Subject: Heavy-lift drone for our line and mast crews

Hello,

We inspect and repair power lines and radio masts. Our crews now carry sensors and tools up by hand, and we want a battery-powered multirotor drone to do it. We fly and maintain the machines ourselves and need 200 a year.

It must lift a 15 kg payload and hover with it for 26 minutes. If one motor stops, it must still be able to land under control with the load on. Ready to fly without payload it may weigh 30 kg at most, because two people lift it from the van. Our landing platforms allow 2.4 m across the blade tips in any direction. For the road it has to go into a bay 1.0 m long, 1.5 m wide and 0.7 m high, and be packed and opened by hand without tools.

Our payload frames bolt on with four M5 screws on a 100 mm square and take 12 V at up to 2 A. They measure up to 350 mm long, 280 mm wide and 280 mm high, and must hang clear of the ground. Landings at 0.8 m/s with full payload must do no damage.

It works in rain, to IP43, from -20 to +40 °C. It must know its heading beside steel masts, where compasses are unreliable. No cable of its own may hang outside, where branches catch it. The pilot, and a person standing next to it, must each be able to cut all drives even if the autopilot has failed.

Batteries are changed in the field without tools. Propellers, motors and legs are what we break most, so our technicians must be able to change them on site with hand tools. A broken arm can wait for our workshop, but it must not mean scrapping the machine.

Regards,
Head of flight operations

---

## What the brief comes to in numbers

I budget 24.6 kg ready to fly, so 39.6 kg with payload. Each of four corners then carries 39.6 × 9.81 / 4 = 97 N in hover. For gusts and climb I rate each corner at 230 N, about 2.4 times that.

## Eight rotors inside 2.4 m

A plain quadcopter loses a whole corner when a motor stops. Eight rotors avoid that, but eight 737 mm propellers in a flat ring need a radius of at least 737 / (2 × sin 22.5°) = 963 mm, which is 2,663 mm over the tips. That breaks the 2.4 m limit.

I therefore put two rotors on each of four arms, one above and one below. The motors stand on a 990 mm square, and the span is 1,400 + 737 = 2,137 mm. The price is that the lower rotor works in the upper one's wake, which takes endurance.

## Torque and energy

I estimate loaded hover at 5.8 kW and 2,900 rpm. Even if all of it reached the shafts, each motor would give 5,800 / 8 / 304 rad/s = 2.4 N m, which is its rating. Direct drive is enough, so there is no gearbox to maintain. If one motor stops, its partner doubles its thrust: up to 4.8 N m against a 5 N m peak, at 1.41 × 2,900 = 4,100 rpm against 4,500. That is for landing only. The 230 N for gusts takes up to 2.4 × 230 / 97 = 5.7 N m, above that peak, so these motors aren't shown to give it.

Two packs of 1,554 Wh hold 3.1 kWh, and 26 minutes at 5.8 kW takes 2.5 kWh. A single pack would weigh 11.2 kg and put the whole 370 A peak through one plug. Two packs of 5.6 kg are easier to lift and work in parallel, one behind the other over the centre of thrust.

## Folding sideways

Folded downward, a 302 mm arm puts its motors 178 mm above the ground. A 368 mm blade must then lie level, and the inner one would have to pass through the leg. So the arms swing 90° about upright pins toward the middle of each flank. With the blades set across the arms first, the folded craft is about 825 mm long, 1,300 mm wide and 618 mm high.

Full thrust puts 230 × 0.302 = 69 N m on the joint. A sliding sleeve needs clearance, and that clearance would let the arm rock. I use a union nut instead: a collar on an M56 × 2 thread draws a 90° cone, and so the two joint faces, together. Its cone is too steep to jam, so it opens by hand, and a thumb screw keeps it from turning. Keeping the faces shut all round takes about 4 × 69 / 0.0534 = 5.2 kN of preload. Whether hands can give it must be worked out, and the collar's grip or thread changed if not. Pushed back over the folded joint, the collar's rim enters a slot and holds the arm.

## Arms and frame

Arm and post are one A356 casting with a 20 mm blend between them. A tube clamped to a separate post would put another joint beside the motors. The arm is drilled out in steps to a wall of 1.2 to 2.2 mm. Where its socket ends, 230 N × 238 mm = 55 N m on a section modulus of 1,860 mm³ gives 29 MPa. A356 bears about 60 MPa in fatigue as T6, which the parts list must still ask for, so stiffness decides the wall.

Each arm's root is screwed and bonded between a 1.9 mm deck and a 2.28 mm spar plate, 38.1 mm apart. The moment at the screws, 230 × 0.394 = 91 N m, becomes 2.25 kN in each plate, shared by four M4 screws. Box rails join the plates.

## Payload and legs

The payload bolts to a belly box on four spacers under the floor. The floor's side walls rise to the deck, so the load doesn't hang on the skin. There is 327 mm of height beneath, and 313 mm between the brace sleeves.

The legs are 7075-T6 tube, 22.2 mm across with a 0.9 mm wall. I size them for 1 m/s. The estimated moment of 103 N m over 309 mm³ gives 333 MPa against a yield of about 480, so they spring back. Braces tie the front and rear legs together.

## Power, signals and stopping

Hover draws 5,800 / 51.8 = 112 A, or 14 A per controller. At the 370 A peak each controller takes 46 A, behind a 60 A fuse. The controllers sit inside the posts on metal tongues that lead heat to the post wall, in the rotor wash. Their leads run inside the arms, past the hinge pin, with an S-loop before each hinge to give the length that folding takes.

Each pack has a solid-state switch. Both switches share an enable loop through a latching button in the tail, a relay in the radio and one in the receiver of a hand-held stop, so any of the three cuts the drives without a command from the autopilot. Two satellite antennas 574 mm apart give heading without a compass.

The hand-held stop is for whoever stands by. The tail button lies behind a gap of 990 - 737 = 253 mm between the rear blades, so nobody can reach it safely while they turn. The receiver sits under the deck in the plastic tail. It mustn't trip when out of range, so a dead one would go unnoticed, and the stop has to be tried before each take-off. Radio and receiver draw 2 + 0.5 = 2.5 W from a 10 W regulator of their own on the power board, as a short in the autopilot would pull down the two that feed it. If that regulator fails, the pilot's link and both radio stops go at once, so the autopilot has to be set to land by itself when the link is lost.

## Skin and rain

The PC-ABS shells carry no flight load, so 1 mm is enough. Foam seals the cover and the arm openings. Water in a post drains through the lower motor. The motors are vented for cooling, so their windings are bought varnished.

## Processes at 200 craft a year

The shells and cover are thermoformed: at 704 mm long and 200 a year they don't justify injection moulds, and they need draft and even curves. Plates and trays are laser-cut, and bent where needed. The 800 arms justify a gravity die. Motor bases, bells, seats and hinge parts are turned and then milled. The small brace clamps and rubber feet are moulded. Motor kits, bearings, controllers, propellers, packs and avionics are bought.

## Assembly and repair

The floor with its bulkheads goes into the lower shell, then legs, electronics and leads. The deck is built aside with rails, arm roots and the stop receiver and lowered on. The upper shell is bonded, then the arms and motor units follow.

Six quarter-turn studs free the cover, and straps and plugs free the packs. A propeller has four screws. A motor comes out with its seat and controller after three flush screws and one plug. A leg needs one screw at the hull and three at its brace clamp. With the battery tray out, the power board lifts through the deck. For an arm the workshop presses out the hinge pin and fits a new arm already bonded to its knuckle, with the collar on it.

## Check against the brief

**Met:** the payload's M5 square and 12 V supply; payload room, 327 mm high and 313 mm wide for 280 mm each, and over 400 mm between the legs for 350 mm; 2,137 mm span; the van bay; battery change by hand, and folding too if hands tighten the collars enough; mass, at 24.6 kg estimated and perhaps 25.7 kg with all leads; no outside cables in flight; a stop each for the pilot and whoever stands by, neither of which needs the autopilot; site repair of propellers, motors and legs; arm replacement in the workshop.

**Missed in part:** endurance, landing on seven rotors and IP43. I put endurance at 19 to 26 minutes depending on wake losses. With all leads, hover takes (40.7 / 39.6)^1.5 = 1.04 times the power, so even the best case falls to 25. For landing on seven rotors the motors have next to no reserve, and none if wake losses are high. IP43 bars a 1 mm wire, which the motors' vents and the 1.5 mm gap between base and bell let in. So do the belly box's open corners and the shell's six 10 mm holes above the box, which need closing or mesh. The stronger motors asked for below need mesh and a narrower gap, and a rating that allows for the cooling this costs.

**To be tested:** hovering with 15 kg within the motors' rated torque; endurance and landing on seven rotors, once the stronger motors are in; both radio stops with the autopilot dead, the hand-held one from every side of the craft; landing by itself with the radio dead; the 0.8 m/s landing, above all the belly box's sheet between spacers and payload screws; the rest of IP43; the temperature range, above all the packs at -20 °C; heading beside steel.

Even the best case just misses 26 minutes, so larger propellers and packs must be worked out within 2.4 m, 30 kg and the van bay. They call for stronger motors, and so does landing on seven rotors: 4.8 of 5 N m leaves next to nothing for gusts. So does hover: if the packs last only 19 minutes, each motor gives up to 2.4 × 26 / 19 = 3.3 N m, above its rating, and beside a stopped one 2 × 3.3 = 6.6 N m, above its peak.

Even 914 mm propellers, about the largest that fit between motors 990 mm apart, stretch 19 minutes only to 19 × 914 / 737 = 23.6, and 30 - 25.7 = 4.3 kg is left for packs and motors. One arm's rotors must therefore first show on a thrust stand whether 26 minutes can be had.

**Weak spots, of which I accept the last two:**
- Hover torque lies close to the motor's rating, or above it if wake losses are high.
- Some airframe vibration modes are estimated at 39 to 52 Hz, among the hover speeds, so the first craft needs a shake test. Modes it confirms there must be moved by stiffer arms or frame, at some cost in mass. Larger propellers turn more slowly, so their speeds are the ones to judge by, and these must also stay clear of the autopilot's 20 Hz mounts.
- At peak each battery plug carries 185 A for seconds, against its rated 180 A. With 230 N at every corner it would be 5,800 × (230 / 97)^1.5 / 51.8 / 2 = 204 A, above the 200 A fuses and switches too. All three need higher ratings, or the controllers a current limit.
- The rotors have no brake, so blades must be tied for the road, with hook and loop bands that the parts list still lacks.
- The bonded upper shell makes deep frame repairs slow.

The model that follows doesn't yet have the larger propellers and packs, the stronger motors with their mesh and narrower gap, the closing or mesh at the belly, or any stiffening of arms and frame. Motors, propellers, packs and their plugs, the collars' preload and the vibration modes hold up its release.

design.py (build123d, millimetres) builds the pieces and their assembly, and ends with product, the parts list, where each made piece names the folder of its shop programs. Its other words: bodies: what moves as one, the first standing still; joins: how the copies of a body hold; joints: a tree, each at 0 in the pose drawn; stops: copies that meet at the end of a range; cables: drawn only; order: each copy with the way it comes from, and how far; show: about six seconds of the product at work; carries: the load of its use; yearly: how many are made in a year; spec: the ratings, loads, sizes and flows of such a product; drives: what moves each axis; tools: tool points with their payload; balances: it walks, flies, swims or balances. Part 1 of 4:

FILE: design.py
"""Coaxial X8 heavy-lift drone: four folding arms, eight direct-drive rotors, 15 kg payload."""
import math
from functools import cache

from build123d import *


# Layout. The nose is at -x. Heights of the fuselage's pieces count from the level of the arms.
MOTOR_XY, ARM_Z, ARM_SWEEP, ARM_L = 495, 480, 21, 302
CORNERS = [(-1, -1), (-1, 1), (1, 1), (1, -1)]
PROP_ANGLES = [-27, 16, -27, 16]
ARM_SIN, ARM_COS = math.sin(math.radians(ARM_SWEEP)), math.cos(math.radians(ARM_SWEEP))
FOLD_X, FOLD_Y = MOTOR_XY - ARM_L * ARM_SIN, MOTOR_XY - ARM_L * ARM_COS
M3_CLEAR, M4_CLEAR, M5_CLEAR, M6_CLEAR, RIVET_HOLE, M3_SINK_D, SINK_PAST = 3.4, 4.5, 5.5, 6.6, 4.1, 6.72, 0.3
CLINCH_HOLE = {3: 4.2, 4: 5.4, 5: 6.4}

# Frame
RAIL_H, RAIL_W, RAIL_WALL, RAIL_Y, RAIL_HALF_L = 38.1, 19.05, 1.2, 117, 316
PLATE_T, PLATE_HALF_W, PLATE_END, SPAR_T, SPAR_X, PLATE_R = 1.9, 127, 338, 2.28, 213, 6
CROSS_X, CROSS_HALF_L, CROSS_RIVET_YS = 223, 107, (-94, -32, 32, 94)  # a cross rail at each end is the web between deck and spar plate
MAIN_DECK_Z = -RAIL_H / 2 - PLATE_T
DECK_BAR_X, DECK_BAR_W, BAY_HALF_W, BAY_END = 105, 18, 94, 184  # three bays open the floor to a driver; a bar lies under each pack
END_RIVETS, MID_RIVETS = (CROSS_X, 250, 277, 304), (35, DECK_BAR_X)
POST_XS, POST_L, POST_AF, POST_HOLE = (-198, 0, 198), 60, 7, 8.5
COVER_POST_D, COVER_POST_HEAD_D, COVER_POST_HEAD_L, COVER_POST_TAP = 7.5, 12.4, 17, 11
DECK_CABLE_WAY, SIDE_WINDOW, BAY_NOTCH = (238, 296, -58, 58), (240, 300, 72, 98), (160, 212, -48, 48)  # x0, x1, y0, y1
SPAR_WINDOW = (250, 276, -45, -5)
TRAY_SCREW, BULKHEAD_SCREW_X, BULKHEAD_SCREW_YS = (DECK_BAR_X, 83), 208, (84, 98)
FLOOR_Z, FLOOR_T, FLOOR_HALF_W, FLOOR_HALF_L = -88, 1.52, 70, 242
WALL_TOP_Y, WALL_FLANGE_Y, WALL_HALF_L, WALL_TOP_HALF_L, WALL_RISE = 93, 109, 200, 122, (8, 62)  # the floor's walls hang the payload from the deck and keep the undercarriage from racking
WALL_SCREW_XS, WALL_SCREW_Y = (-114, -14, 114), 101
WALL_WINDOWS = [(29, 35, 42), (89, 35, 42), (138, 26, 28)]  # x, the way up the wall, diameter
BULKHEAD_T, BULKHEAD_HALF_W, BULKHEAD_FOOT_HALF_W, BULKHEAD_TOP_X, BULKHEAD_KNEE = 3.04, 112, 60, 217, (8, 11)
FLOOR_RIVET_X, FLOOR_RIVET_YS, GROMMET_Z, GROMMET_HOLE, HARNESS_Y, HARNESS_HOLE, GROMMET_LIP = 233, (-42, 0, 42), -55, 35, 44, 25, 2
BELLY_POST_XY, BELLY_CABLE_Y, BELLY_CABLE_HOLE = 60, 59, 12
FLOOR_WINDOWS = [(-80, -8, -40, 40), (8, 80, -40, 40), (-220, -186, -32, 32), (186, 220, -32, 32)]  # under the power board, between its standoffs, and before each bulkhead

SKIN, HULL_HALF_L, HULL_HALF_W, HULL_UP, HULL_DOWN = 1, 352, 151, 50, 95
HULL_FULL_END, HULL_FULL_UP, HULL_FULL_DOWN = 9, 5, 3.7  # 2 is an ellipse, more is squarer
ARCHES, ARCH_STEPS = 28, 30
HULL_DRAFT = 3  # each shell leans in from the seam
HORN_D, HORN_END, HORN_L, HORN_BLEND, HORN_CREST = 48.5, -28.5, 128, 100, 39
HORN_SEAL_D, HORN_SEAL_BORE, HORN_SEAL_T = 54, 44, 5  # foam, stretched onto the root and squeezed to 3.5 between its shoulder and the horn
TOP_Z = -RAIL_H / 2 + RAIL_WALL + POST_L + SKIN
BOSS_D, BOSS_FLARE, BOSS_L, BOSS_BLEND, BOSS_HOLE = 38, 34, 48, 16, 31
COAMING, COAMING_H, COAMING_DRAFT, COAMING_R, HATCH = (304, 101, 32), 7, 10, 4, (294, 91, 24)  # half length, half width, corner
PLINTH, PLINTH_H, PLINTH_R = (346.5, 62, 50), 12, 3  # carries the gasket under the cover's noses
SHELL_POST_HOLE, SEAM_GLUE, SKIRT = 10, 0.15, 2.8  # the room inside runs so far past the trimmed edges
STRIP_T, STRIP_W, STRIP_Y, STRIP_X = 1.5, 12, HULL_HALF_W - SKIN - 0.6, HULL_HALF_L - SKIN + 0.15  # strips inside the seam guide the upper shell and make a lap joint of it
FLANK_STRIP, END_STRIP = ((185, 90, 4), ((-0.5, 300), (20, 110))), ((2, 14, 44), ((24, 125), (-11, 80)))  # from the middle: the straights, and angle and radius of the bends between them
BUTTON_AT, BUTTON_D, BUTTON_HOLE, BUTTON_HEAD_D, BUTTON_DEPTH, BUTTON_WARP = (-30, -42), 16, 16.5, 18, 33, 0.1  # y and z of the stop button in the tail

# Cover: height, half length, half width and corner radius of each contour
COVER_T, COVER_GAP, GASKET_T, COVER_FLANGE, COVER_EAR_D, ROUTED_R = 1, 2, 3, 3, 15, 4.5
STUD_D, STUD_L, STUD_HEAD_D, STUD_HEAD_H, STUD_WING, RETAINER_D, RETAINER_T = 4, 12, 11, 2, (2, 5), 7, 0.5  # quarter-turn studs hold the cover
RECEPTACLE_D, RECEPTACLE_PITCH, RECEPTACLE_L, RECEPTACLE_AF = 8, 1, 12, 11  # the cover is drawn down on their flanges, and the gasket is squeezed by a third
CLIP_XS, CLIP_BASE, CLIP_H, COAX_D = (-125, 0, 125), (14, 14, 1), 5, 2.8  # hold the front antenna's lead under the crown
COVER_ROWS = [(0, 318, 110, 30), (21, 313, 106, 34), (39, 300, 100, 41), (51, 278, 91, 46), (57, 252, 81, 47), (61, 224, 70, 45), (64, 195, 59, 41), (66, 165, 47, 35), (67, 135, 35, 28)]
NOSE_ROWS = [(0, 342, 58, 46), (15, 338, 55, 44), (29, 330, 51, 41), (40, 318, 45, 36), (47, 303, 37, 30), (50, 285, 26, 21)]
CHEEK_X, CHEEK_ROWS = 55, [(0, 196, 108.8, 24), (14, 191, 108.4, 26), (26, 183, 107.4, 30), (36, 170, 105.5, 36), (43, 152, 102, 44), (47, 130, 96, 50), (48.5, 105, 88, 54)]
ANTENNA_X, ANTENNA_D, ANTENNA_H, ANTENNA_PAD_Z, ANTENNA_PAD_D, ANTENNA_PAD_R, ANTENNA_HOLE = 287, 24, 40, 52, 30, 4, 6.5
SMA_L, WHIP_X, WHIP_D, WHIP_L = 12, 308, 8, 36  # the radio's two whips hang from the deck, inside the plastic nose and tail
SEAL_T, SEAL_FITTED, THICK_SEAL_T, THICK_SEAL_FITTED = 1, 0.8, 2, 1.7  # rubber washers: thin at the antennas, thick at stop button and legs
COVER_Z = TOP_Z + COVER_GAP

# Belly box
BELLY_HALF_L, BELLY_HALF_W, BELLY_T, BELLY_END_H, BELLY_SIDE_H, CORNER_GAP = 78, 75, 1.21, 55, 57, 0.4
BELLY_Z = FLOOR_Z - FLOOR_T - POST_L - BELLY_T
PAYLOAD_XY, BELLY_PORT_Y, BELLY_PORT_H, PAYLOAD_SOCKET_HOLE = 50, -28, 26, 16.2

# Folding joint: the collar is a union nut. It screws onto the root and draws the knuckle's cone, and so the joint faces, together.
# z runs out from the joint face, the pin lies along x
HINGE_D, THREAD_D, THREAD_PITCH, THREAD_FROM, SHOULDER_Z = 53.4, 56, 2, -13, -25
TAIL_D, TAIL_BORE, TAIL_END, TAIL_BORE_TO, TAIL_FLAT_TO = 45.5, 32, -113, -16, -67
TAIL_SCREW_ZS, TAIL_SCREW_Y, PLATE_TIP = (-78, -106), 8, -70
TAIL_RECESS_D, TAIL_RECESS_FROM, TAIL_W, TAIL_RUN_OUT_R = 41.5, -60, 36, 10  # the tail is thick only where the screws bite: recessed ahead of the plates, its sides milled to webs between them
PIN_D, PIN_HOLE, PIN_L, PIN_Y, EAR_R, EAR_FLAT, STOP_GAP, STOP_FLAT_Z = 8, 7.98, 28, 17, 7.5, 6.7, 7.8, -12  # the stop flat runs out into the collar's slot
EAR_SIDE_Y = 7  # the cuts beside ears and lug open into the cable window
FORK_W, FORK_DEPTH, LUG_W, BUSH_OD, BUSH_L, BUSH_FLANGE_D, BUSH_FLANGE_T, BUSH_MOUTH = 12.2, 8.2, 10, 10, 5.5, 15, 1, 12
WINDOW_R, WINDOW_CORNER, WINDOW_CHAMFER, CHAMFER_REACH, ROOT_WINDOW_Z, KNUCKLE_WINDOW_Z = 23.5, 6, 1, 3, -21, 13.5
CONE_FROM, NECK_D, NECK_TO, SPIGOT_D, SPIGOT_TO, KNUCKLE_BORE, DOWEL_D, DOWEL_L, DOWEL_Z = 14, 45, 28, 40.4, 63, 37, 4, 6, 40
SPIGOT_BORE, SPIGOT_BORE_FROM = 38, 48  # past the dowel, where the arm has taken over the load
KNUCKLE_FLOOR_D, KNUCKLE_FLOOR_Z = 28, 10  # the bore ends in a cone, which backs the lug
LOCK_Z, LOCK_GROOVE_W, LOCK_GROOVE_D, LOCK_L, LOCK_PLAY = 23.5, 5, 42, 10, 0.1  # the lock screw finds its groove only when the collar is within this play of tight
COLLAR_D, COLLAR_NOSE_D, COLLAR_FROM, COLLAR_STEP, COLLAR_MOUTH_D, COLLAR_BORE, COLLAR_LIP_D = 62, 59, -26, 7, 56.3, 53.8, 46
COLLAR_THREAD, RELIEF_D, RELIEF_W, FLUTES, FLUTE_D, FLUTE_DEPTH = (-22, -12), 56.4, 18, 16, 11.113, 0.9  # the thread's relief runs on over the joint
COLLAR_TURNS, FOLD_ANGLE = 21, 90
CATCH_TURNS, CATCH_R, CATCH_W, CATCH_Y = 15, 28, 3.4, 20.8  # pushed back over the folded joint, the collar's rim enters a slot in the root's side and holds the arm

ARM_WALL, ARM_TIP_D, ARM_BLEND, POST_D, POST_HALF_H = 2.7, 32, 20, 56, 81
POST_BORE, POST_CORE_D, SOCKET_BORE, ARM_CAST_WALL, SOCKET_TO, GLUE_GAP = 51, 48.6, 40.5, 3.5, 64, 0.1
ARM_BORES = [(39, 92), (37.5, 128), (36, 164), (34.5, 198), (33, 230), (31.5, 252)]  # diameter, and how far out: drilled in steps that follow the taper, to a thinner wall than can be cast
POST_RECESS_D, POST_RECESS_HALF_H, POST_RECESS_ARC, POST_RECESS_R = 53.6, 69, 228, 20  # between the seats; it runs out beside their tongues, which keep their bed

# Motor
ORING_BORE, ORING_CORD, ORING_STEP_D, ORING_STEP_H = 48, 1, 50.6, 0.8
SEAT_D, SEAT_T, SEAT_PLUG_D, SEAT_PLUG_L, SEAT_BORE, SEAT_FLOOR_Z, SEAT_HOLE = POST_D, 4, 50.9, 10, 48, 1, 28
SEAT_RIM_Z = SEAT_T - 0.1  # the motor's screws clamp its pilot to the seat's floor; the rim stands clear and only holds the O-ring
SEAT_PCD, SEAT_HEAD_Z, SEAT_LEAD_HOLE, BASE_TAP_DEPTH, BASE_DRILL_DEPTH = 38, -1.8, 4.5, 6.25, 7.3  # blind, as they lie inside the O-ring
SEAT_POCKET_D, SEAT_POCKET_R, SEAT_BOSS_W, SEAT_BOSS_AT = 48, 5.8, 7, 16.5  # the plug is hollow from below, but for the tongue's root and a boss at each flush screw
POST_SCREW_Z, POST_SCREW_ANGLES, POST_TAP_DEPTH, POST_DRILL_DEPTH = -5.5, (0, 180, 270), 8.3, 9.1  # three flush screws hold and clock each seat
TONGUE_FACE, TONGUE_END = -20, -68  # the seat's tongue leads the controller's heat through a film of paste into the post, which stands in the rotor wash
MOTOR_D, BASE_TOP, BASE_CHAMFER, PILOT_Z, HUB_D, HUB_TOP, HUB_SHOULDER_D, HUB_BORE = 88, 10, 0.4, SEAT_FLOOR_Z, 31.95, 30.5, 34.5, 21.5
BEARING_ID, BEARING_OD, BEARING_W, BEARING_SEAT, SHIM_T, SHIM_D = 12, 24, 6, 23.99, 1, 18  # 6901, seated M7
BASE_VENT_R, BASE_VENT_W, BASE_VENT_ARC = 35, 13, 54  # wholly outside the seat
BASE_DISH, BASE_DISH_Z, HUB_RECESS_D, HUB_RECESS = (48, 85), 6, 28, (12, 22.5)  # dished under the coils, and hollow between the bearings' shoulders
BASE_POCKET_R, BASE_POCKET_W, BASE_POCKET_ARC, BASE_POCKET_TOP, BASE_POCKET_ANGLES = 18.2, 8.4, 36, 8.5, (0, 180, 270)  # blind, between the screws
LEAD_D, LEAD_R, LEAD_HOLE, LEAD_ANGLES = 3.2, 20.3, 4.2, (72, 90, 108)
DRAIN_W, DRAIN_AT = 6.35, (20, 0)  # the post drains off the lower motor's bearing through one pocket; on the upper motor the stator's yoke roofs the hole
STATOR_D, STATOR_BORE, STATOR_Z, STATOR_H, STATOR_SLOTS, YOKE_D, COIL_OVERHANG = 80, 32, 14.5, 12, 36, 56, 3
AIR_GAP, MAGNETS, RING_ID, RING_FROM, RING_TO = 0.4, 42, 85.2, 11.5, 30
BELL_SPIGOT_Z, BELL_BORE, BELL_UNDER, BELL_RIM_TOP, BELL_CROWN, BELL_BOSS_D, BELL_TOP = 27.5, 83, 31.5, 33.5, 36, 33, 38.5
BELL_VENTS, BELL_VENT_R, BELL_VENT_W, BELL_VENT_ARC, BELL_HOLE, BELL_PRESS = 6, 28.5, 15, 16, 12.47, 0.03
SHAFT_FROM, SHAFT_TO, SHAFT_HEAD_D, CLIP_GROOVE_D, CLIP_GROOVE_W, CLIP_T = 0.6, 46, 14, 11.5, 1.1, 1  # groove: DIN 471, 12 x 1
SHAFT_BORE, SHAFT_BORE_TO = 9.5, 41  # hollow, but shut at its head against rain
CLIP_GROOVE_TOP = SEAT_T - SHIM_T - 0.05
ESC_W, ESC_T, ESC_FROM, ESC_SCREW_ZS, ESC_SCREW_SUNK = 30, 14, -12, (-22, -58), 0.3
ESC_PLUG_X, ESC_PLUG_SIZE, ESC_PLUG_ZS, ESC_PLUG_NOSE, ESC_PLUG_GRIP = 7.6, (14.8, 7), (-52, -42, -30), 7, 0.05  # lead end, mouth and back of the socket

# Propeller, 29 x 14 inch: radius, chord, thickness, blade angle and height of the leading edge
PROP_HUB_D, PROP_HUB_H, PROP_PCD, PROP_LEAD, CLAMP_D, CLAMP_T = 34, 10, 23, 13, 32, 3.04
BLADE_ROWS = [(10, 25, 7.5, 0, 0), (26, 28, 7.5, 7, 1.2), (46, 38, 7, 17, 3), (70, 60, 7, 23, 3.5), (94, 77, 6.8, 23.5, 3.5), (118, 79, 6.4, 21.5, 3.5), (152, 71, 5.5, 19, 3.5),
              (200, 60, 4.6, 15.8, 3.3), (250, 49, 3.8, 12.8, 3), (300, 38, 3, 10.7, 2.8), (338, 30, 2.4, 9.5, 2.5), (358, 25, 2, 9, 2.3), (368.5, 15, 1.4, 8.7, 1.6)]

# Legs: z runs up the leg from the end of its boss
LEG_TOP, FOOT_XY, LEG_D, LEG_WALL, LEG_IN = (208, 111, -100), (350, 290), 22.225, 0.9, 22
LEG_SOCKET_D, LEG_SOCKET_L, LEG_SOCKET_FLAT, LEG_SOCKET_BORE, LEG_RING_D, LEG_RING_L, LEG_BOLT_ZS = 30, 76, 13.2, 22.4, 36, 17, (32, 68)
LEG_FLAT_FROM, LEG_TONGUE_X, LEG_TONGUE_FROM = 16, 3.5, 25  # above its cup the socket is a half-round tongue
LEG_PLUG_D, LEG_PLUG_FROM, LEG_SCREW_Z, LEG_SINK_D, M5_SINK_D = 20.2, -18, -8.5, 12.6, 11.2  # one screw in the ring draws the leg's plug tight, and frees the leg from outside
LEG_PLUG_BORE, LEG_PLUG_BORE_TO = 17, 2  # hollow above the screw
FOOT_D, FOOT_H, FOOT_SOLE, FOOT_R, FOOT_BORE = 27, 18, 7, 5, 21.6
FOOT_PLUG_D, FOOT_PLUG_H, FOOT_PLUG_L, FOOT_PLUG_CHAMFER = 22, 2.5, 6, 1.5  # spreads the leg's load over the sole
BRACE_Z, BRACE_D, BRACE_WALL, BRACE_FROM, SLEEVE_D, SLEEVE_L, SLEEVE_STOP = 258, 15.875, 0.9, 16, 24, 20, 2
TEE_D, TEE_SPAN, TEE_BRANCH_D, TEE_BRANCH_L, TEE_SLIT, TEE_WEB = 28, (-17, 21), 21, 42, 0.8, 5.5
TEE_BOSS_D, TEE_BOSS_H, TEE_BOSS_DEEP, TEE_BOSS_Y, TEE_BOSS_OFF, TEE_PILOT, TEE_CLEAR = 6.6, 7, 10, 12, 15.2, 2.3, 3.1
TEE_PEG_X, TEE_PEG_D, TEE_PEG_H, BRACE_HOLE = 32, 4.8, 2.4, 5  # a peg in each half holds the brace against its pull
LEG_WAY = (Vector(*FOOT_XY, -ARM_Z) - Vector(LEG_TOP)).normalized()
LEG_TILT, WEB_TILT, TEE_ANGLE = math.acos(-LEG_WAY.Z), math.atan2(LEG_WAY.X, -LEG_WAY.Z), math.acos(LEG_WAY.X)
SOLE_AT = (ARM_Z + LEG_TOP[2] - (FOOT_D / 2 - FOOT_R) * math.sin(LEG_TILT) - FOOT_R * (1 - math.cos(LEG_TILT))) / LEG_WAY.Z
LEG_FROM = SOLE_AT + FOOT_SOLE + FOOT_PLUG_H
TEE_AT = (ARM_Z + LEG_TOP[2] - BRACE_Z) / LEG_WAY.Z
BRACE_L = LEG_TOP[0] - TEE_AT * LEG_WAY.X - BRACE_FROM - SLEEVE_STOP / 2

# Batteries and electronics
PACK_L, PACK_W, PACK_H, PACK_R, PACK_X, STRAP_XS, STRAP_W, STRAP_T = 205, 150, 92, 4, 104, (56, 152), 25, 1.2
HANDLE, HANDLE_T = (20, 116, 27), 5
TRAY_HALF_L, TRAY_HALF_W, TRAY_T, PAD_L, PAD_W, PAD_T, PAD_Y = 208.5, 74, 1.21, 404, 20, 3, 61
TRAY_FLARE, TRAY_LIP_H, TRAY_GUIDE_H, TRAY_END_FLARE, TRAY_END_H, TRAY_END_HALF_W = 24, 12, 40, 7, 36, 40  # the guides lead a pack in from the hatch's edge
TRAY_LIPS, TRAY_GUIDES, TRAY_EAR = [(-200, -117), (-93, 93), (117, 200)], [(-200, -176), (-34, -10), (10, 34), (176, 200)], (20, 91)
TRAY_WINDOWS = [(-192, -120, -48, 48), (-90, 90, -48, 48), (120, 192, -48, 48)]
PACK_Z = -RAIL_H / 2 + TRAY_T + PAD_T
SPAR_TOP = RAIL_H / 2 + SPAR_T
PLUG_AT, PLUG_SIZE, PLUG_EARS, PLUG_POLES, PLUG_DOWN, PLUG_UP = (255, 42), (14, 26), 19, 6, 16, (16, 30)
PLUG_SHROUD, PLUG_KEY, PLUG_PIN_D, PLUG_PIN_L = (18, 30), 4, 8, 12
UNIT_AT, UNIT_SIZE, UNIT_HOLES, UNIT_EAR_T, DAMPER_D, DAMPER_H = (263, -25), (54, 48, 20), (46, 60), 2, 8, 8
DAMPER_WAIST = 5
MODULE_SIZE, MODULE_HOLES, MODULE_SPOTS = (50, 22, 14), 58, [(-148, -42), (-148, 42), (148, -42), (148, 42)]  # 5 V, 5 V, 12 V, radio
SWITCH_X, SWITCH_SIZE, SWITCH_STUD, SWITCH_STUD_D, SWITCH_STUD_H = 148, (50, 40, 17), (16, 9), 10, 9
RECEIVER_AT, RECEIVER_SIZE = (318, 20), (30, 20, 10)  # the hand-held stop's receiver hangs under the deck, inside the plastic tail
REGULATOR_AT, REGULATOR_SIZE = (66, 15), (25.4, 25.4, 10)  # on the power board: 5 V for the radio and the stop receiver
BOARD_HALF_L, BOARD_HALF_W, BOARD_T, BOARD_R, BOARD_STANDOFF, BOARD_HOLE = 95, 55, 2, 4, 8, 3.2
BOARD_SCREWS = [(x, y) for x in (-88, 0, 88) for y in (-48, 48)]
BOARD_Z = FLOOR_Z - FLOOR_T + BOARD_STANDOFF
TERMINAL_PINS, TERMINAL_PITCH, TERMINAL_HOLE = 4, 2.54, 1.475  # press-fit, in a square
ESC_PLUG_XS, SIGNAL_PLUG_XS, PLUG_ROW_Y, XT60_PITCH = (24, 56), (40, 72), 43, 7.2
PLUS_STUD_X, MINUS_STUD_X, FEED_PLUGS, LOOM_PLUG, BELLY_PLUG_Y, AUX_PLUG = 11, 40, [(-87, -24), (-87, 24), (87, 0), (87, 24)], (-85, 0), 35, (87, -22)

BOTTOM = (Align.CENTER, Align.CENTER, Align.MIN)
TOP = (Align.CENTER, Align.CENTER, Align.MAX)


def half_section(points):
    """The face that a round piece is revolved from: points are (diameter, z)."""
    return Face(Wire.make_polygon([(d / 2, 0, z) for d, z in points]))


def tube(d, wall, z0, z1):
    return half_section([(d, z0), (d, z1), (d - 2 * wall, z1), (d - 2 * wall, z0)])


def drilled(d, mouth, to):
    """The profile of a blind hole on the axis, from its mouth to the drill's point."""
    return [(d, mouth), (d, to), (0, to + math.copysign(0.3 * d, to - mouth))]


def rounded_polygon(points, radius):
    face = Face(Wire.make_polygon(points))
    return face.fillet_2d(radius, face.vertices())


def window(x0, x1, y0, y1, radius=PLATE_R):
    return rounded_polygon([(x0, y0), (x1, y0), (x1, y1), (x0, y1)], radius)


def quadrants(x, y):
    return [(sx * x, sy * y) for sx, sy in CORNERS]


def beside_arm(along, across):
    """A place in plan, from the joint face of the arm at +x +y."""
    return FOLD_X + along * ARM_SIN + across * ARM_COS, FOLD_Y + along * ARM_COS - across * ARM_SIN


def web_x(z):
    """Where the bulkhead's inner face stands at a height: it lies on the flats of both leg sockets."""
    return LEG_TOP[0] - (z - LEG_TOP[2]) * math.tan(WEB_TILT) + LEG_SOCKET_FLAT / math.cos(WEB_TILT)


def bend_radius(thickness):
    return thickness if thickness < 3 else 1.25 * thickness


def bent_section(line, thickness, plane):
    """The section of a sheet that is bent along a line through its middle."""
    with BuildSketch() as section:
        with BuildLine():
            FilletPolyline(*line, radius=bend_radius(thickness) + thickness / 2)
        trace(line_width=thickness)
    return plane * section.face()


def both_sides(half):
    """A line that starts beside the middle, with its mirror image before it."""
    return [*((-u, v) for u, v in half[::-1]), *half]


# ---------------------------------------------------------------- fuselage and cover

def hull_gap(side, x, y, z):
    """About how far a point lies outside the fuselage: a full-bodied trunk that is blended into a round horn at each arm."""
    x, (high, full) = abs(x), (HULL_UP, HULL_FULL_UP) if side > 0 else (HULL_DOWN, HULL_FULL_DOWN)
    lean = side * z * math.tan(math.radians(HULL_DRAFT))
    u, v, w = x / (HULL_HALF_L - lean), abs(y) / (HULL_HALF_W - lean), abs(z) / high
    across = (v ** full + w ** full) ** (1 / full) + 1e-9
    size = (u ** HULL_FULL_END + across ** HULL_FULL_END) ** (1 / HULL_FULL_END)
    share = (across / size) ** (HULL_FULL_END - 1)
    slope = math.hypot((u / size) ** (HULL_FULL_END - 1) / HULL_HALF_L, share * (v / across) ** (full - 1) / HULL_HALF_W, share * (w / across) ** (full - 1) / high)
    trunk = (size - 1) / slope
    along, aside = (x - FOLD_X) * ARM_SIN + (y - FOLD_Y) * ARM_COS, (x - FOLD_X) * ARM_COS - (y - FOLD_Y) * ARM_SIN
    horn = math.hypot(aside, z, min(along + HORN_L, 0)) - HORN_D / 2
    blend = HORN_BLEND / (1 + (max(z, 0) / HORN_CREST) ** 4)
    return min(trunk, horn) - max(1 - abs(trunk - horn) / blend, 0) ** 3 * blend / 6


def hull_point(side, start, way, wall):
    """Where a ray from inside meets the skin, or the face that lies one wall under it."""
    (x, y, z), (i, j, k), near, far = start, way, 0, 400
    for _ in range(22):
        t = (near + far) / 2
        p = (x + i * t, y + j * t, z + k * t)
        gap = hull_gap(side, *p)
        if -3 * wall < gap < 0:
            gap /= math.hypot(*(hull_gap(side, *(v + 0.01 * (m == n) for m, v in enumerate(p))) - gap for n in range(3))) / 0.01
        near, far = (t, far) if gap < -wall else (near, t)
    return start + way * near


def terrace(plan, low, high, radius, wall):
    """The +y half of a drafted, round-edged step on the fuselage's flat top."""
    (half_l, half_w, corner), lean = plan, math.tan(math.radians(COAMING_DRAFT))
    rims = [window(-half_l + d, half_l - d, -half_w + d, half_w - d, corner - d).outer_wire().moved(Pos(0, 0, TOP_Z + z)) for z in (low, high - wall) for d in [wall + z * lean]]
    step = Solid.make_loft(rims, ruled=True)
    return step.fillet(radius - wall, step.faces().sort_by(Axis.Z)[-1].edges()).split(Plane.ZX)


@cache
def flank(side, wall=0.0, past=0.0):
    """The +y half of the fuselage above (1) or below (-1) the arms, lofted through arches that fan round from one collar to the next.
    With a wall it is the room inside, which runs past the open ends."""
    end_x, end_y = beside_arm(HORN_END + past, 0)
    pivot, up, arches = Vector(0, end_y + end_x * ARM_SIN / ARM_COS, 0), Vector(0, 0, side), []
    for share in (n / ARCHES for n in range(ARCHES + 1)):
        angle = math.radians(ARM_SWEEP + (90 - ARM_SWEEP) * (0.4 * share + 0.6 * share ** 5))
        way = Vector(math.cos(angle), -math.sin(angle), 0)
        middle = pivot + way * min(end_x / ARM_COS / math.cos(angle - math.radians(ARM_SWEEP)), 0.9 * pivot.Y / -way.Y)
        a, b = hull_point(side, middle, way, wall), hull_point(side, middle, -way, wall)
        middle, half = (a + b) / 2, (a - b).length / 2
        high = (hull_point(side, middle, up, wall) - middle).length
        turns = [-0.25 + (math.pi + 0.5) * k / ARCH_STEPS - 0.1 * math.sin(math.tau * k / ARCH_STEPS) for k in range(ARCH_STEPS + 1)]
        arches.append([hull_point(side, middle, (way * half * math.cos(t) + up * high * math.sin(t)).normalized(), wall) for t in turns])
    arches += [[Vector(-p.X, p.Y, p.Z) for p in arch] for arch in arches[-2::-1]]
    body = Solid.make_loft([Wire([Edge.make_spline(arch, parameters=list(range(ARCH_STEPS + 1))), Edge.make_line(arch[-1], arch[0])]) for arch in arches])
    body = body.split(Plane((0, 0, side * (SEAM_GLUE / 2 - past)), z_dir=up)).split(Plane.ZX)
    if side > 0:
        return body.split(Plane((0, 0, TOP_Z - wall), z_dir=-up)).fuse(terrace(PLINTH, -PLINTH_H, 0, PLINTH_R, wall)).fuse(terrace(COAMING, -4, COAMING_H, COAMING_R, wall))
    flare = math.radians(BOSS_FLARE)
    tip = BOSS_D / 2 + wall * (math.tan(flare) - 1 / math.cos(flare))
    for sx in (1, -1):
        way = Vector(sx * LEG_WAY.X, LEG_WAY.Y, LEG_WAY.Z)
        seat = Plane(Vector(sx * LEG_TOP[0], *LEG_TOP[1:]) - way * (wall + THICK_SEAL_FITTED), x_dir=way.cross(up).cross(way), z_dir=-way)
        body = body.fuse(Solid.make_cone(tip, tip + BOSS_L * math.tan(flare), BOSS_L, seat))
    return body.fillet(BOSS_BLEND + wall, [e for f in body.faces().filter_by(GeomType.CONE) for e in f.edges().filter_by(GeomType.BSPLINE)])


def leg_plane(sx, sy):
    """z up the leg, x out through the bulkhead."""
    return Plane((sx * LEG_TOP[0], sy * LEG_TOP[1], LEG_TOP[2]), x_dir=(sx * math.cos(WEB_TILT), 0, math.sin(WEB_TILT)), z_dir=(-sx * LEG_WAY.X, -sy * LEG_WAY.Y, -LEG_WAY.Z))


def tail_wall(y, z):
    """The plane that touches the inside of the lower shell's tail at a place; its z points out."""
    places = [(y + dy, z + dz) for dy, dz in ((0, 0), (-BUTTON_D / 2, 0), (BUTTON_D / 2, 0), (0, 1))]
    a, b, c, d = (Vector(hull_point(-1, Vector(WHIP_X, abs(v), w), Vector(1, 0, 0), SKIN).X, v, w) for v, w in places)
    return Plane(a, x_dir=c - b, z_dir=(c - b).cross(d - a))


COVER_POSTS = [(x, y) for x in POST_XS for y in (-RAIL_Y, RAIL_Y)]
BELLY_POSTS = quadrants(BELLY_POST_XY, BELLY_POST_XY)
BELLY_CABLE, BELLY_DRAIN = (0, -BELLY_CABLE_Y), (0, BELLY_CABLE_Y)
BUTTON_WALL = tail_wall(*BUTTON_AT)


def make_upper_shell():
    outside, room = flank(1), flank(1, SKIN, SKIRT)
    with BuildPart() as shell:
        add(outside)
        add(room, mode=Mode.SUBTRACT, clean=False)
        with BuildSketch(Plane.XY.offset(TOP_Z - 2 * SKIN)):
            RectangleRounded(2 * HATCH[0], 2 * HATCH[1], HATCH[2])
            with Locations(*COVER_POSTS):
                Circle(POST_HOLE / 2)
        extrude(amount=2 * COAMING_H, mode=Mode.SUBTRACT, clean=False)
        add(shell.part.mirror(Plane.XZ), clean=False)
    return shell.part


def make_lower_shell():
    outside, room = flank(-1), flank(-1, SKIN, SKIRT)
    with BuildPart() as shell:
        add(outside)
        add(room, mode=Mode.SUBTRACT, clean=False)
        with BuildSketch(Plane.XY.offset(FLOOR_Z)):
            with Locations(*BELLY_POSTS, BELLY_DRAIN):  # inside the belly box, where they also drain and vent the fuselage
                Circle(SHELL_POST_HOLE / 2)
        extrude(amount=-4 * SKIN - 4, mode=Mode.SUBTRACT, clean=False)
        with BuildSketch(leg_plane(1, 1), leg_plane(-1, 1)):
            Circle(BOSS_HOLE / 2)
        extrude(amount=3 * SKIN, both=True, mode=Mode.SUBTRACT, clean=False)
        add(shell.part.mirror(Plane.XZ), clean=False)
        with BuildSketch(BUTTON_WALL):
            Circle(BUTTON_HOLE / 2)
        extrude(amount=3 * SKIN, both=True, mode=Mode.SUBTRACT, clean=False)
    return shell.part


def seam_strip(straights, bends):
    """A strip on edge along x, whose face toward +y follows the seam."""
    with BuildPart() as strip:
        with BuildSketch():
            with BuildLine() as middle:
                last = Line((0, -STRIP_T / 2), (straights[0], -STRIP_T / 2))
                for (angle, radius), length in zip(bends, straights[1:]):
                    turn = JernArc(last @ 1, last % 1, radius + STRIP_T / 2, angle)
                    last = Line(turn @ 1, turn @ 1 + (turn % 1) * length)
            trace(middle.line, line_width=STRIP_T)
            mirror(about=Plane.YZ)
        extrude(amount=STRIP_W / 2, both=True)
    return strip.part


def make_flank_strip():
    return seam_strip(*FLANK_STRIP)


def make_end_strip():
    return seam_strip(*END_STRIP)


def mound(rows, wall=0.0, x=0):
    """A loft through level contours. With a wall it is the room inside, which runs past the open foot."""
    (z0, l0, w0, r0), (z1, l1, w1, _) = rows[:2]
    rows, contours = [(2 * z0 - z1, 2 * l0 - l1, 2 * w0 - w1, r0), *rows], []
    for k, (z, half_l, half_w, corner) in enumerate(rows):
        below, above = rows[max(k - 1, 0)], rows[min(k + 1, len(rows) - 1)]
        end, side = (math.atan2(below[i] - above[i], above[0] - below[0]) for i in (1, 2))
        drop = wall * math.sin(end)
        inset = (wall - drop * math.sin(side)) / math.cos(side)
        half_l, half_w = half_l - wall * math.cos(end), half_w - inset
        contours.append(window(x - half_l, x + half_l, -half_w, half_w, corner - inset).outer_wire().moved(Pos(0, 0, z - drop)))
    return Solid.make_loft(contours).split(Plane.XY.offset(-wall))


@cache
def dome(wall=0.0):
    """The cover without its flange: the crown, a nose at each end, a cheek along each side, and two antenna pads."""
    pad = Solid.make_cone(ANTENNA_PAD_D / 2 + 6 - 0.75 * wall, ANTENNA_PAD_D / 2 - 0.75 * wall, 20, Plane.XY.offset(ANTENNA_PAD_Z - 20 - wall))
    pad = pad.fillet(ANTENNA_PAD_R - wall, [pad.edges().sort_by(Axis.Z)[-1]])
    pads = [Pos(x, 0) * pad for x in (-ANTENNA_X, ANTENNA_X)]
    return mound(COVER_ROWS, wall).fuse(mound(NOSE_ROWS, wall), mound(CHEEK_ROWS, wall, CHEEK_X), *pads)


@cache
def cover_rim():
    with BuildSketch() as rim:
        for _, half_l, half_w, corner in (COVER_ROWS[0], NOSE_ROWS[0]):
            RectangleRounded(2 * (half_l + COVER_FLANGE), 2 * (half_w + COVER_FLANGE), corner + COVER_FLANGE)
    return rim.face()


@cache
def cover_outline():
    rim = cover_rim()
    with BuildSketch() as outline:
        add(rim)
        smooth = [tuple(v) for v in outline.vertices() if abs(v.X) > COVER_ROWS[0][1] + COVER_FLANGE + 1 or abs(v.Y) > NOSE_ROWS[0][2] + COVER_FLANGE + 1]
        with Locations(*COVER_POSTS):
            Circle(COVER_EAR_D / 2)
        fillet([v for v in outline.vertices() if min(math.dist(tuple(v), p) for p in smooth) > 0.1 and abs(v.Y) < RAIL_Y - 1], ROUTED_R)
    return outline.face()


def make_cover():
    outside, room, outline = dome(), dome(COVER_T), cover_outline()
    with BuildPart() as cover:
        extrude(outline, COVER_T, dir=(0, 0, 1))
        add(outside, clean=False)
        add(room, mode=Mode.SUBTRACT, clean=False)
        with BuildSketch():
            with Locations(*COVER_POSTS):
                Circle(M4_CLEAR / 2)
            with Locations((-ANTENNA_X, 0), (ANTENNA_X, 0)):
                Circle(ANTENNA_HOLE / 2)
        extrude(amount=ANTENNA_PAD_Z + 1, mode=Mode.SUBTRACT, clean=False)
    return cover.part


def make_cover_gasket():
    rim = cover_rim()
    with BuildPart() as gasket:
        with BuildSketch():
            add(rim)
            RectangleRounded(2 * (COAMING[0] + 1), 2 * (COAMING[1] + 1), COAMING[2] + 1, mode=Mode.SUBTRACT)
            with Locations(*COVER_POSTS):
                Circle(COVER_EAR_D / 2, mode=Mode.SUBTRACT)
        extrude(amount=GASKET_T)
    return gasket.part


COVER_POST_OUTSIDE = [(COVER_POST_D - 0.6, 0), (COVER_POST_D, 0.3), (COVER_POST_D, POST_L - COVER_POST_HEAD_L - 2), (COVER_POST_HEAD_D, POST_L - COVER_POST_HEAD_L),
                      (COVER_POST_HEAD_D, POST_L - 0.3), (COVER_POST_HEAD_D - 0.6, POST_L)]
COVER_POST_TAPS = [(4, 0.7, 0, 1, COVER_POST_TAP), (RECEPTACLE_D, RECEPTACLE_PITCH, POST_L, -1, RECEPTACLE_L)]  # thread, pitch, face, way in, depth


def make_cover_post():
    with BuildPart() as post:
        revolve(half_section([(0, 0), *COVER_POST_OUTSIDE, (0, POST_L)]), Axis.Z)
        for d, pitch, z, way, depth in COVER_POST_TAPS:
            with Locations(Plane((0, 0, z), z_dir=(0, 0, -way))):
                CounterBoreHole((d - pitch) / 2, d / 2, depth, depth + 1.5 * pitch)
    return post.part


def make_horn_seal():
    with BuildPart() as seal:
        with BuildSketch():
            Circle(HORN_SEAL_D / 2)
            Circle(HORN_SEAL_BORE / 2, mode=Mode.SUBTRACT)
        extrude(amount=HORN_SEAL_T)
    return seal.part


# ---------------------------------------------------------------- frame

PLATE_CORNER = [(PLATE_END, 50), beside_arm(TAIL_END - 3, 15), beside_arm(PLATE_TIP, 13.5), beside_arm(PLATE_TIP, -13.5), beside_arm(TAIL_END + 27, -17), (RAIL_HALF_L, PLATE_HALF_W)]
PLATE_END_OUTLINE = [(x, -y) for x, y in PLATE_CORNER[::-1]] + PLATE_CORNER
TAIL_SCREWS = [(x, sy * y) for sy in (1, -1) for z in TAIL_SCREW_ZS for t in (TAIL_SCREW_Y, -TAIL_SCREW_Y) for x, y in [beside_arm(z, t)]]
SPAR_RIVETS = [(x, y) for x in END_RIVETS for y in (-RAIL_Y, RAIL_Y)] + [(CROSS_X, y) for y in CROSS_RIVET_YS]
DECK_RIVETS = [(sx * x, y) for sx in (-1, 1) for x, y in SPAR_RIVETS] + [p for x in MID_RIVETS for p in quadrants(x, RAIL_Y)]
BULKHEAD_SCREWS = [(BULKHEAD_SCREW_X, sy * y) for y in BULKHEAD_SCREW_YS for sy in (-1, 1)]
FLOOR_RIVETS = [(sx * FLOOR_RIVET_X, y) for sx in (-1, 1) for y in FLOOR_RIVET_YS]
UNIT_SCREWS = [(UNIT_AT[0] + x, UNIT_AT[1] + y) for x, y in quadrants(UNIT_HOLES[0] / 2, UNIT_HOLES[1] / 2)]
PLUG_SCREWS = [(PLUG_AT[0], PLUG_AT[1] + s * PLUG_EARS) for s in (-1, 1)]
MODULE_SCREWS = [(x + s * MODULE_HOLES / 2, y) for x, y in [*MODULE_SPOTS, (-SWITCH_X, 0), (SWITCH_X, 0)] for s in (-1, 1)]
WALL_SCREWS = [(s * x, s * WALL_SCREW_Y) for s in (-1, 1) for x in WALL_SCREW_XS]


def both_ends(points):
    return [*points, *((-x, -y) for x, y in points)]


def make_main_deck():
    with BuildPart() as deck:
        with BuildSketch():
            add(rounded_polygon(both_ends(PLATE_END_OUTLINE), PLATE_R))
            RectangleRounded(2 * DECK_BAR_X - DECK_BAR_W, 2 * BAY_HALF_W, PLATE_R, mode=Mode.SUBTRACT)
            with PolarLocations(0, 2):
                add(window(DECK_BAR_X + DECK_BAR_W / 2, BAY_END, -BAY_HALF_W, BAY_HALF_W), mode=Mode.SUBTRACT)
                add([window(*BAY_NOTCH, 2 * PLATE_R), window(*DECK_CABLE_WAY, 2 * PLATE_R), window(*SIDE_WINDOW), window(*SIDE_WINDOW).mirror(Plane.XZ)], mode=Mode.SUBTRACT)
            for holes, d in ((both_ends(TAIL_SCREWS + BULKHEAD_SCREWS) + COVER_POSTS + WALL_SCREWS, M4_CLEAR), (DECK_RIVETS, RIVET_HOLE), (quadrants(*TRAY_SCREW), CLINCH_HOLE[4]),
                             (both_ends([(WHIP_X, 0)]), ANTENNA_HOLE)):
                with Locations(*holes):
                    Circle(d / 2, mode=Mode.SUBTRACT)
        extrude(amount=PLATE_T, dir=(0, 0, 1))
    return deck.part


def make_spar_plate():
    with BuildPart() as plate:
        with BuildSketch():
            add(rounded_polygon([(SPAR_X, -PLATE_HALF_W), *PLATE_END_OUTLINE, (SPAR_X, PLATE_HALF_W)], PLATE_R))
            add([window(*SPAR_WINDOW), window(*SIDE_WINDOW), window(*SIDE_WINDOW).mirror(Plane.XZ)], mode=Mode.SUBTRACT)
            with Locations(PLUG_AT):
                RectangleRounded(PLUG_SIZE[0] + 0.6, PLUG_SIZE[1] + 0.6, 2, mode=Mode.SUBTRACT)
            for holes, d in ((TAIL_SCREWS, M4_CLEAR), (SPAR_RIVETS, RIVET_HOLE), (UNIT_SCREWS + PLUG_SCREWS, 3)):
                with Locations(*holes):
                    Circle(d / 2, mode=Mode.SUBTRACT)
        extrude(amount=SPAR_T, dir=(0, 0, 1))
    return plate.part


RAIL_HOLES = ([(1, s * x, RIVET_HOLE) for x in END_RIVETS for s in (-1, 1)] + [(1, x, POST_HOLE) for x in POST_XS]
              + [(-1, s * x, RIVET_HOLE) for x in END_RIVETS + MID_RIVETS for s in (-1, 1)] + [(-1, x, M4_CLEAR) for x in POST_XS])  # wall, x, diameter


CROSS_HOLES = [(side, y, RIVET_HOLE) for side in (1, -1) for y in CROSS_RIVET_YS]


def box_rail(half_l, holes):
    with BuildPart() as rail:
        with BuildSketch(Plane.YZ):
            Rectangle(RAIL_W, RAIL_H)
            Rectangle(RAIL_W - 2 * RAIL_WALL, RAIL_H - 2 * RAIL_WALL, mode=Mode.SUBTRACT)
        extrude(amount=half_l, both=True)
        for side, x, d in holes:
            with Locations((x, 0, side * RAIL_H / 2)):
                Cylinder(d / 2, 4 * RAIL_WALL, mode=Mode.SUBTRACT)
    return rail.part


def make_side_rail():
    return box_rail(RAIL_HALF_L, RAIL_HOLES)


def make_cross_rail():
    return box_rail(CROSS_HALF_L, CROSS_HOLES)


WEB = Plane((web_x(FLOOR_Z), 0, FLOOR_Z), x_dir=(0, 1, 0), z_dir=(math.cos(WEB_TILT), 0, math.sin(WEB_TILT)))  # x across the craft, y up the web
WEB_BOLTS = [(p.X, p.Y) for sy in (-1, 1) for z in LEG_BOLT_ZS for p in [WEB.to_local_coords(leg_plane(1, sy).from_local_coords((LEG_SOCKET_FLAT, 0, z)))]]
GROMMET_UP = (GROMMET_Z - FLOOR_Z) / math.cos(WEB_TILT)
HARNESS_WAYS = [(-HARNESS_Y, GROMMET_UP), (HARNESS_Y, GROMMET_UP)]
WEB_HOLES = [(WEB_BOLTS, M6_CLEAR), (HARNESS_WAYS, HARNESS_HOLE), ([(0, GROMMET_UP)], GROMMET_HOLE)]
BULKHEAD_LINE = [(x or web_x(z) + BULKHEAD_T / 2 / math.cos(WEB_TILT), z) for x, z in
                 ((FLOOR_HALF_L, FLOOR_Z + BULKHEAD_T / 2), (0, FLOOR_Z + BULKHEAD_T / 2), (0, MAIN_DECK_Z - BULKHEAD_T / 2), (BULKHEAD_TOP_X, MAIN_DECK_Z - BULKHEAD_T / 2))]


def make_bulkhead():
    section = bent_section(BULKHEAD_LINE, BULKHEAD_T, Plane.XZ)
    with BuildPart() as bulkhead:
        extrude(section, BULKHEAD_HALF_W, both=True)
        with BuildSketch(WEB):  # the lower corners follow the bilge
            for s in (-1, 1):
                Polygon((s * BULKHEAD_FOOT_HALF_W, -20), (s * BULKHEAD_FOOT_HALF_W, BULKHEAD_KNEE[0]), (s * BULKHEAD_HALF_W, BULKHEAD_KNEE[1]), (s * BULKHEAD_HALF_W, -20), align=None)
        extrude(amount=FLOOR_HALF_L - BULKHEAD_SCREW_X, both=True, mode=Mode.SUBTRACT)
        with BuildSketch(WEB):
            for holes, d in WEB_HOLES:
                with Locations(*holes):
                    Circle(d / 2)
        extrude(amount=BULKHEAD_T, mode=Mode.SUBTRACT)
        with Locations(*[(x, y, MAIN_DECK_Z) for x, y in BULKHEAD_SCREWS]):
            Cylinder(CLINCH_HOLE[4] / 2, BULKHEAD_T, align=TOP, mode=Mode.SUBTRACT)
        with Locations(*[(FLOOR_RIVET_X, y, FLOOR_Z) for y in FLOOR_RIVET_YS]):
            Cylinder(RIVET_HOLE / 2, BULKHEAD_T, align=BOTTOM, mode=Mode.SUBTRACT)
    return bulkhead.part

def channel(half_w, high, t, plane):
    return bent_section([(t / 2 - half_w, high), (t / 2 - half_w, t / 2), (half_w - t / 2, t / 2), (half_w - t / 2, high)], t, plane)


FLOOR_HOLES = [(FLOOR_RIVETS, RIVET_HOLE), (BELLY_POSTS, M4_CLEAR), ([BELLY_CABLE], BELLY_CABLE_HOLE), (BOARD_SCREWS + MODULE_SCREWS, CLINCH_HOLE[3])]
WALL_H = MAIN_DECK_Z - FLOOR_Z + FLOOR_T
FLOOR_LINE = [(FLOOR_HALF_W, FLOOR_T / 2), (WALL_TOP_Y, WALL_H - FLOOR_T / 2), (WALL_FLANGE_Y, WALL_H - FLOOR_T / 2)]
WALL_EDGE = list(zip((WALL_HALF_L, WALL_TOP_HALF_L), WALL_RISE))  # x, and the way up the wall


def make_floor():
    section = bent_section(both_sides(FLOOR_LINE), FLOOR_T, Plane.YZ)
    wall = Plane((0, *FLOOR_LINE[0]), x_dir=(1, 0, 0), z_dir=(0, FLOOR_T - WALL_H, WALL_TOP_Y - FLOOR_HALF_W))
    with BuildPart() as floor:
        extrude(section, WALL_HALF_L, both=True)
        with BuildSketch(wall):
            for s in (-1, 1):
                Polygon(*[(s * x, up) for x, up in (*WALL_EDGE, (WALL_TOP_HALF_L, 2 * WALL_H), (WALL_HALF_L, 2 * WALL_H))][::s], align=None)
        extrude(amount=WALL_H / 2, both=True, mode=Mode.SUBTRACT)
        with BuildSketch(wall):
            for x, up, d in WALL_WINDOWS:
                with Locations((-x, up), (x, up)):
                    Circle(d / 2)
        extrude(amount=FLOOR_T, both=True, mode=Mode.SUBTRACT)
        split(bisect_by=Plane.ZX)
        mirror(about=Plane.XZ)
        with BuildSketch():
            RectangleRounded(2 * FLOOR_HALF_L, 2 * BULKHEAD_FOOT_HALF_W, PLATE_R)
        extrude(amount=FLOOR_T)
        with BuildSketch():
            add([window(*edges, 2 * PLATE_R) for edges in FLOOR_WINDOWS])
            for holes, d in [*FLOOR_HOLES, (WALL_SCREWS, CLINCH_HOLE[4])]:
                with Locations(*holes):
                    Circle(d / 2)
        extrude(amount=WALL_H, dir=(0, 0, 1), mode=Mode.SUBTRACT)
    return floor.part


def pan(half_l, half_w, end_h, side_h, t):
    """A sheet with four walls folded up. Above the corner reliefs each wall reaches to a small gap from the next."""
    ends, sides = channel(half_l, end_h, t, Plane.XZ), channel(half_w, side_h, t, Plane.YZ)
    with BuildPart() as folded:
        extrude(ends, half_w - 3 * t, both=True)
        extrude(sides, half_l - 3 * t, both=True)
        with Locations((half_l - t / 2, 0, 3 * t), (t / 2 - half_l, 0, 3 * t)):
            Box(t, 2 * (half_w - t - CORNER_GAP), end_h - 3 * t, align=BOTTOM)
        with Locations((0, half_w - t / 2, 3 * t), (0, t / 2 - half_w, 3 * t)):
            Box(2 * (half_l - t), t, side_h - 3 * t, align=BOTTOM)
    return folded.part


def make_belly_box():
    blank = pan(BELLY_HALF_L, BELLY_HALF_W, BELLY_END_H, BELLY_SIDE_H, BELLY_T)
    with BuildPart() as box:
        add(blank)
        with BuildSketch():
            with Locations(*BELLY_POSTS):
                Circle(M4_CLEAR / 2)
            with Locations(*quadrants(PAYLOAD_XY, PAYLOAD_XY)):  # payload face, 4 x M5
                Circle(CLINCH_HOLE[5] / 2)
        extrude(amount=BELLY_T, mode=Mode.SUBTRACT)
        with BuildSketch(Plane.YZ.offset(BELLY_HALF_L)):  # payload socket
            with Locations((BELLY_PORT_Y, BELLY_PORT_H)):
                Circle(PAYLOAD_SOCKET_HOLE / 2)
        extrude(amount=-BELLY_T, mode=Mode.SUBTRACT)
    return box.part


def flared(half, flare, high):
    """The middle line of one of the tray's walls, which leans out from a corner of its underside."""
    lean = math.radians(flare)
    corner = half - TRAY_T / 2 * math.tan(math.pi / 4 - lean / 2)
    return [(corner, TRAY_T / 2), (corner + (high - TRAY_T / 2) * math.tan(lean), high)]


TRAY_SIDES = [(span, flared(TRAY_HALF_W, TRAY_FLARE, high)) for spans, high in ((TRAY_LIPS, TRAY_LIP_H), (TRAY_GUIDES, TRAY_GUIDE_H)) for span in spans]
TRAY_END = flared(TRAY_HALF_L, TRAY_END_FLARE, TRAY_END_H)


@cache
def tray_bottom():
    """What stays flat, with the ears that put the tray's screws beside the packs."""
    with BuildSketch() as bottom:
        Rectangle(2 * (TRAY_HALF_L - 3 * TRAY_T), 2 * (TRAY_HALF_W - 3 * TRAY_T))
        with Locations((-DECK_BAR_X, 0), (DECK_BAR_X, 0)):
            RectangleRounded(TRAY_EAR[0], 2 * TRAY_EAR[1], PLATE_R)
    return bottom.face()


def make_battery_tray():
    bottom, ends = tray_bottom(), bent_section(both_sides(TRAY_END), TRAY_T, Plane.XZ)
    sides = [(bent_section(both_sides(line), TRAY_T, Plane.YZ.offset(start)), end - start) for (start, end), line in TRAY_SIDES]
    with BuildPart() as tray:
        extrude(bottom, TRAY_T, dir=(0, 0, 1))
        extrude(ends, TRAY_END_HALF_W, both=True)
        for section, length in sides:
            extrude(section, length, dir=(1, 0, 0))
        with BuildSketch():
            add([window(*edges, 2 * PLATE_R) for edges in TRAY_WINDOWS])
            with Locations(*quadrants(*TRAY_SCREW)):
                Circle(M4_CLEAR / 2)
        extrude(amount=TRAY_T, dir=(0, 0, 1), mode=Mode.SUBTRACT)
    return tray.part


def make_battery_pad():
    with BuildPart() as pad:
        with BuildSketch():
            RectangleRounded(PAD_L, PAD_W, PAD_T)
        extrude(amount=PAD_T)
    return pad.part


def make_power_board():
    with BuildPart() as board:
        with BuildSketch():
            RectangleRounded(2 * BOARD_HALF_L, 2 * BOARD_HALF_W, BOARD_R)
            with Locations(*BOARD_SCREWS):
                Circle(BOARD_HOLE / 2, mode=Mode.SUBTRACT)
            with Locations(*[(s * x, 0) for x in (PLUS_STUD_X, MINUS_STUD_X) for s in (-1, 1)]), GridLocations(TERMINAL_PITCH, TERMINAL_PITCH, TERMINAL_PINS, TERMINAL_PINS):
                Circle(TERMINAL_HOLE / 2, mode=Mode.SUBTRACT)
        extrude(amount=BOARD_T)
    return board.part


# ---------------------------------------------------------------- folding joint and arm

def cone_z(d):
    """Where the 90 degree cone of knuckle and collar has a diameter."""
    return CONE_FROM + (HINGE_D - d) / 2


ROOT_OUTSIDE = [(TAIL_D - 1, TAIL_END), (TAIL_D, TAIL_END + 0.5), (TAIL_D, SHOULDER_Z), (THREAD_D - 1, SHOULDER_Z), (THREAD_D, SHOULDER_Z + 0.5), (THREAD_D, THREAD_FROM - 1.3), (HINGE_D, THREAD_FROM), (HINGE_D, EAR_R)]
TAIL_RAMP = [(TAIL_BORE, TAIL_RECESS_FROM - (TAIL_RECESS_D - TAIL_BORE) / 2), (TAIL_RECESS_D, TAIL_RECESS_FROM)]  # 45 degrees, which the wires slide over
ROOT_INSIDE = [(TAIL_BORE + 2, TAIL_END), (TAIL_BORE, TAIL_END + 1), *TAIL_RAMP, (TAIL_RECESS_D, TAIL_BORE_TO)]
KNUCKLE_OUTSIDE = [(HINGE_D, -EAR_R), (HINGE_D, CONE_FROM), (NECK_D, cone_z(NECK_D)), (NECK_D, NECK_TO), (SPIGOT_D, NECK_TO), (SPIGOT_D, SPIGOT_TO - 1), (SPIGOT_D - 1, SPIGOT_TO)]
KNUCKLE_INSIDE = [(SPIGOT_BORE + 0.4, SPIGOT_TO), (SPIGOT_BORE, SPIGOT_TO - 0.2), (SPIGOT_BORE, SPIGOT_BORE_FROM), (KNUCKLE_BORE, SPIGOT_BORE_FROM - 4), (KNUCKLE_BORE, KNUCKLE_WINDOW_Z - 0.5), (KNUCKLE_FLOOR_D, KNUCKLE_FLOOR_Z)]
LOCK_GROOVE = (LOCK_Z + 2 + LOCK_PLAY - LOCK_GROOVE_W, LOCK_Z + 2 + LOCK_PLAY)
COLLAR_OUTSIDE = [(COLLAR_D - 1, COLLAR_FROM), (COLLAR_D, COLLAR_FROM + 0.5), (COLLAR_D, COLLAR_STEP), (COLLAR_NOSE_D, COLLAR_STEP + 1.5), (COLLAR_NOSE_D, NECK_TO - 1), (COLLAR_NOSE_D - 2, NECK_TO)]
COLLAR_MOUTH = [(COLLAR_MOUTH_D + 0.8, COLLAR_FROM), (COLLAR_MOUTH_D, COLLAR_FROM + 0.4), (COLLAR_MOUTH_D, COLLAR_THREAD[0])]
COLLAR_RELIEF = (COLLAR_THREAD[1], COLLAR_THREAD[1] + RELIEF_W)
COLLAR_LIP = [(COLLAR_BORE, cone_z(COLLAR_BORE)), (COLLAR_LIP_D, cone_z(COLLAR_LIP_D)), (COLLAR_LIP_D, NECK_TO - 0.5), (COLLAR_LIP_D + 1, NECK_TO)]
COLLAR_INSIDE = [*COLLAR_MOUTH, *((THREAD_D, z) for z in COLLAR_THREAD), *((RELIEF_D, z) for z in COLLAR_RELIEF), (COLLAR_BORE, COLLAR_RELIEF[1]), *COLLAR_LIP]
FLUTE_AT = (COLLAR_D + FLUTE_D) / 2 - FLUTE_DEPTH
EAR_Y = PIN_Y - EAR_FLAT
CHAMFER_R, CHAMFER_OVER = WINDOW_R + WINDOW_CHAMFER - CHAMFER_REACH, math.degrees(math.asin((EAR_Y - WINDOW_CORNER) / (WINDOW_R - WINDOW_CORNER)))


@cache
def cable_window():
    """The D-shaped way for the wires beside the pin."""
    with BuildSketch() as way:
        Circle(WINDOW_R)
        with Locations((0, EAR_Y)):
            Rectangle(HINGE_D, HINGE_D, align=(Align.CENTER, Align.MIN), mode=Mode.SUBTRACT)
        fillet(way.vertices().group_by(Axis.Y)[-1], WINDOW_CORNER)
    return way.face()


@cache
def window_chamfer(way):
    """Takes the edge off the window's rim, which the wires brush as the arm folds; the piece lies on this side (1 or -1) of the joint face."""
    tip = (2 * CHAMFER_R, way * CHAMFER_REACH)
    section = half_section([tip, (2 * (CHAMFER_R + CHAMFER_REACH), 0), (2 * CHAMFER_R, 0)]).rotate(Axis.Z, 180 - CHAMFER_OVER)
    ends = [Solid.make_cone(CHAMFER_REACH, 0, CHAMFER_REACH, Plane((CHAMFER_R, 0, 0), z_dir=(0, 0, way))).rotate(Axis.Z, angle) for angle in (CHAMFER_OVER, 180 - CHAMFER_OVER)]
    return [Solid.revolve(section, 180 + 2 * CHAMFER_OVER, Axis.Z), *ends]
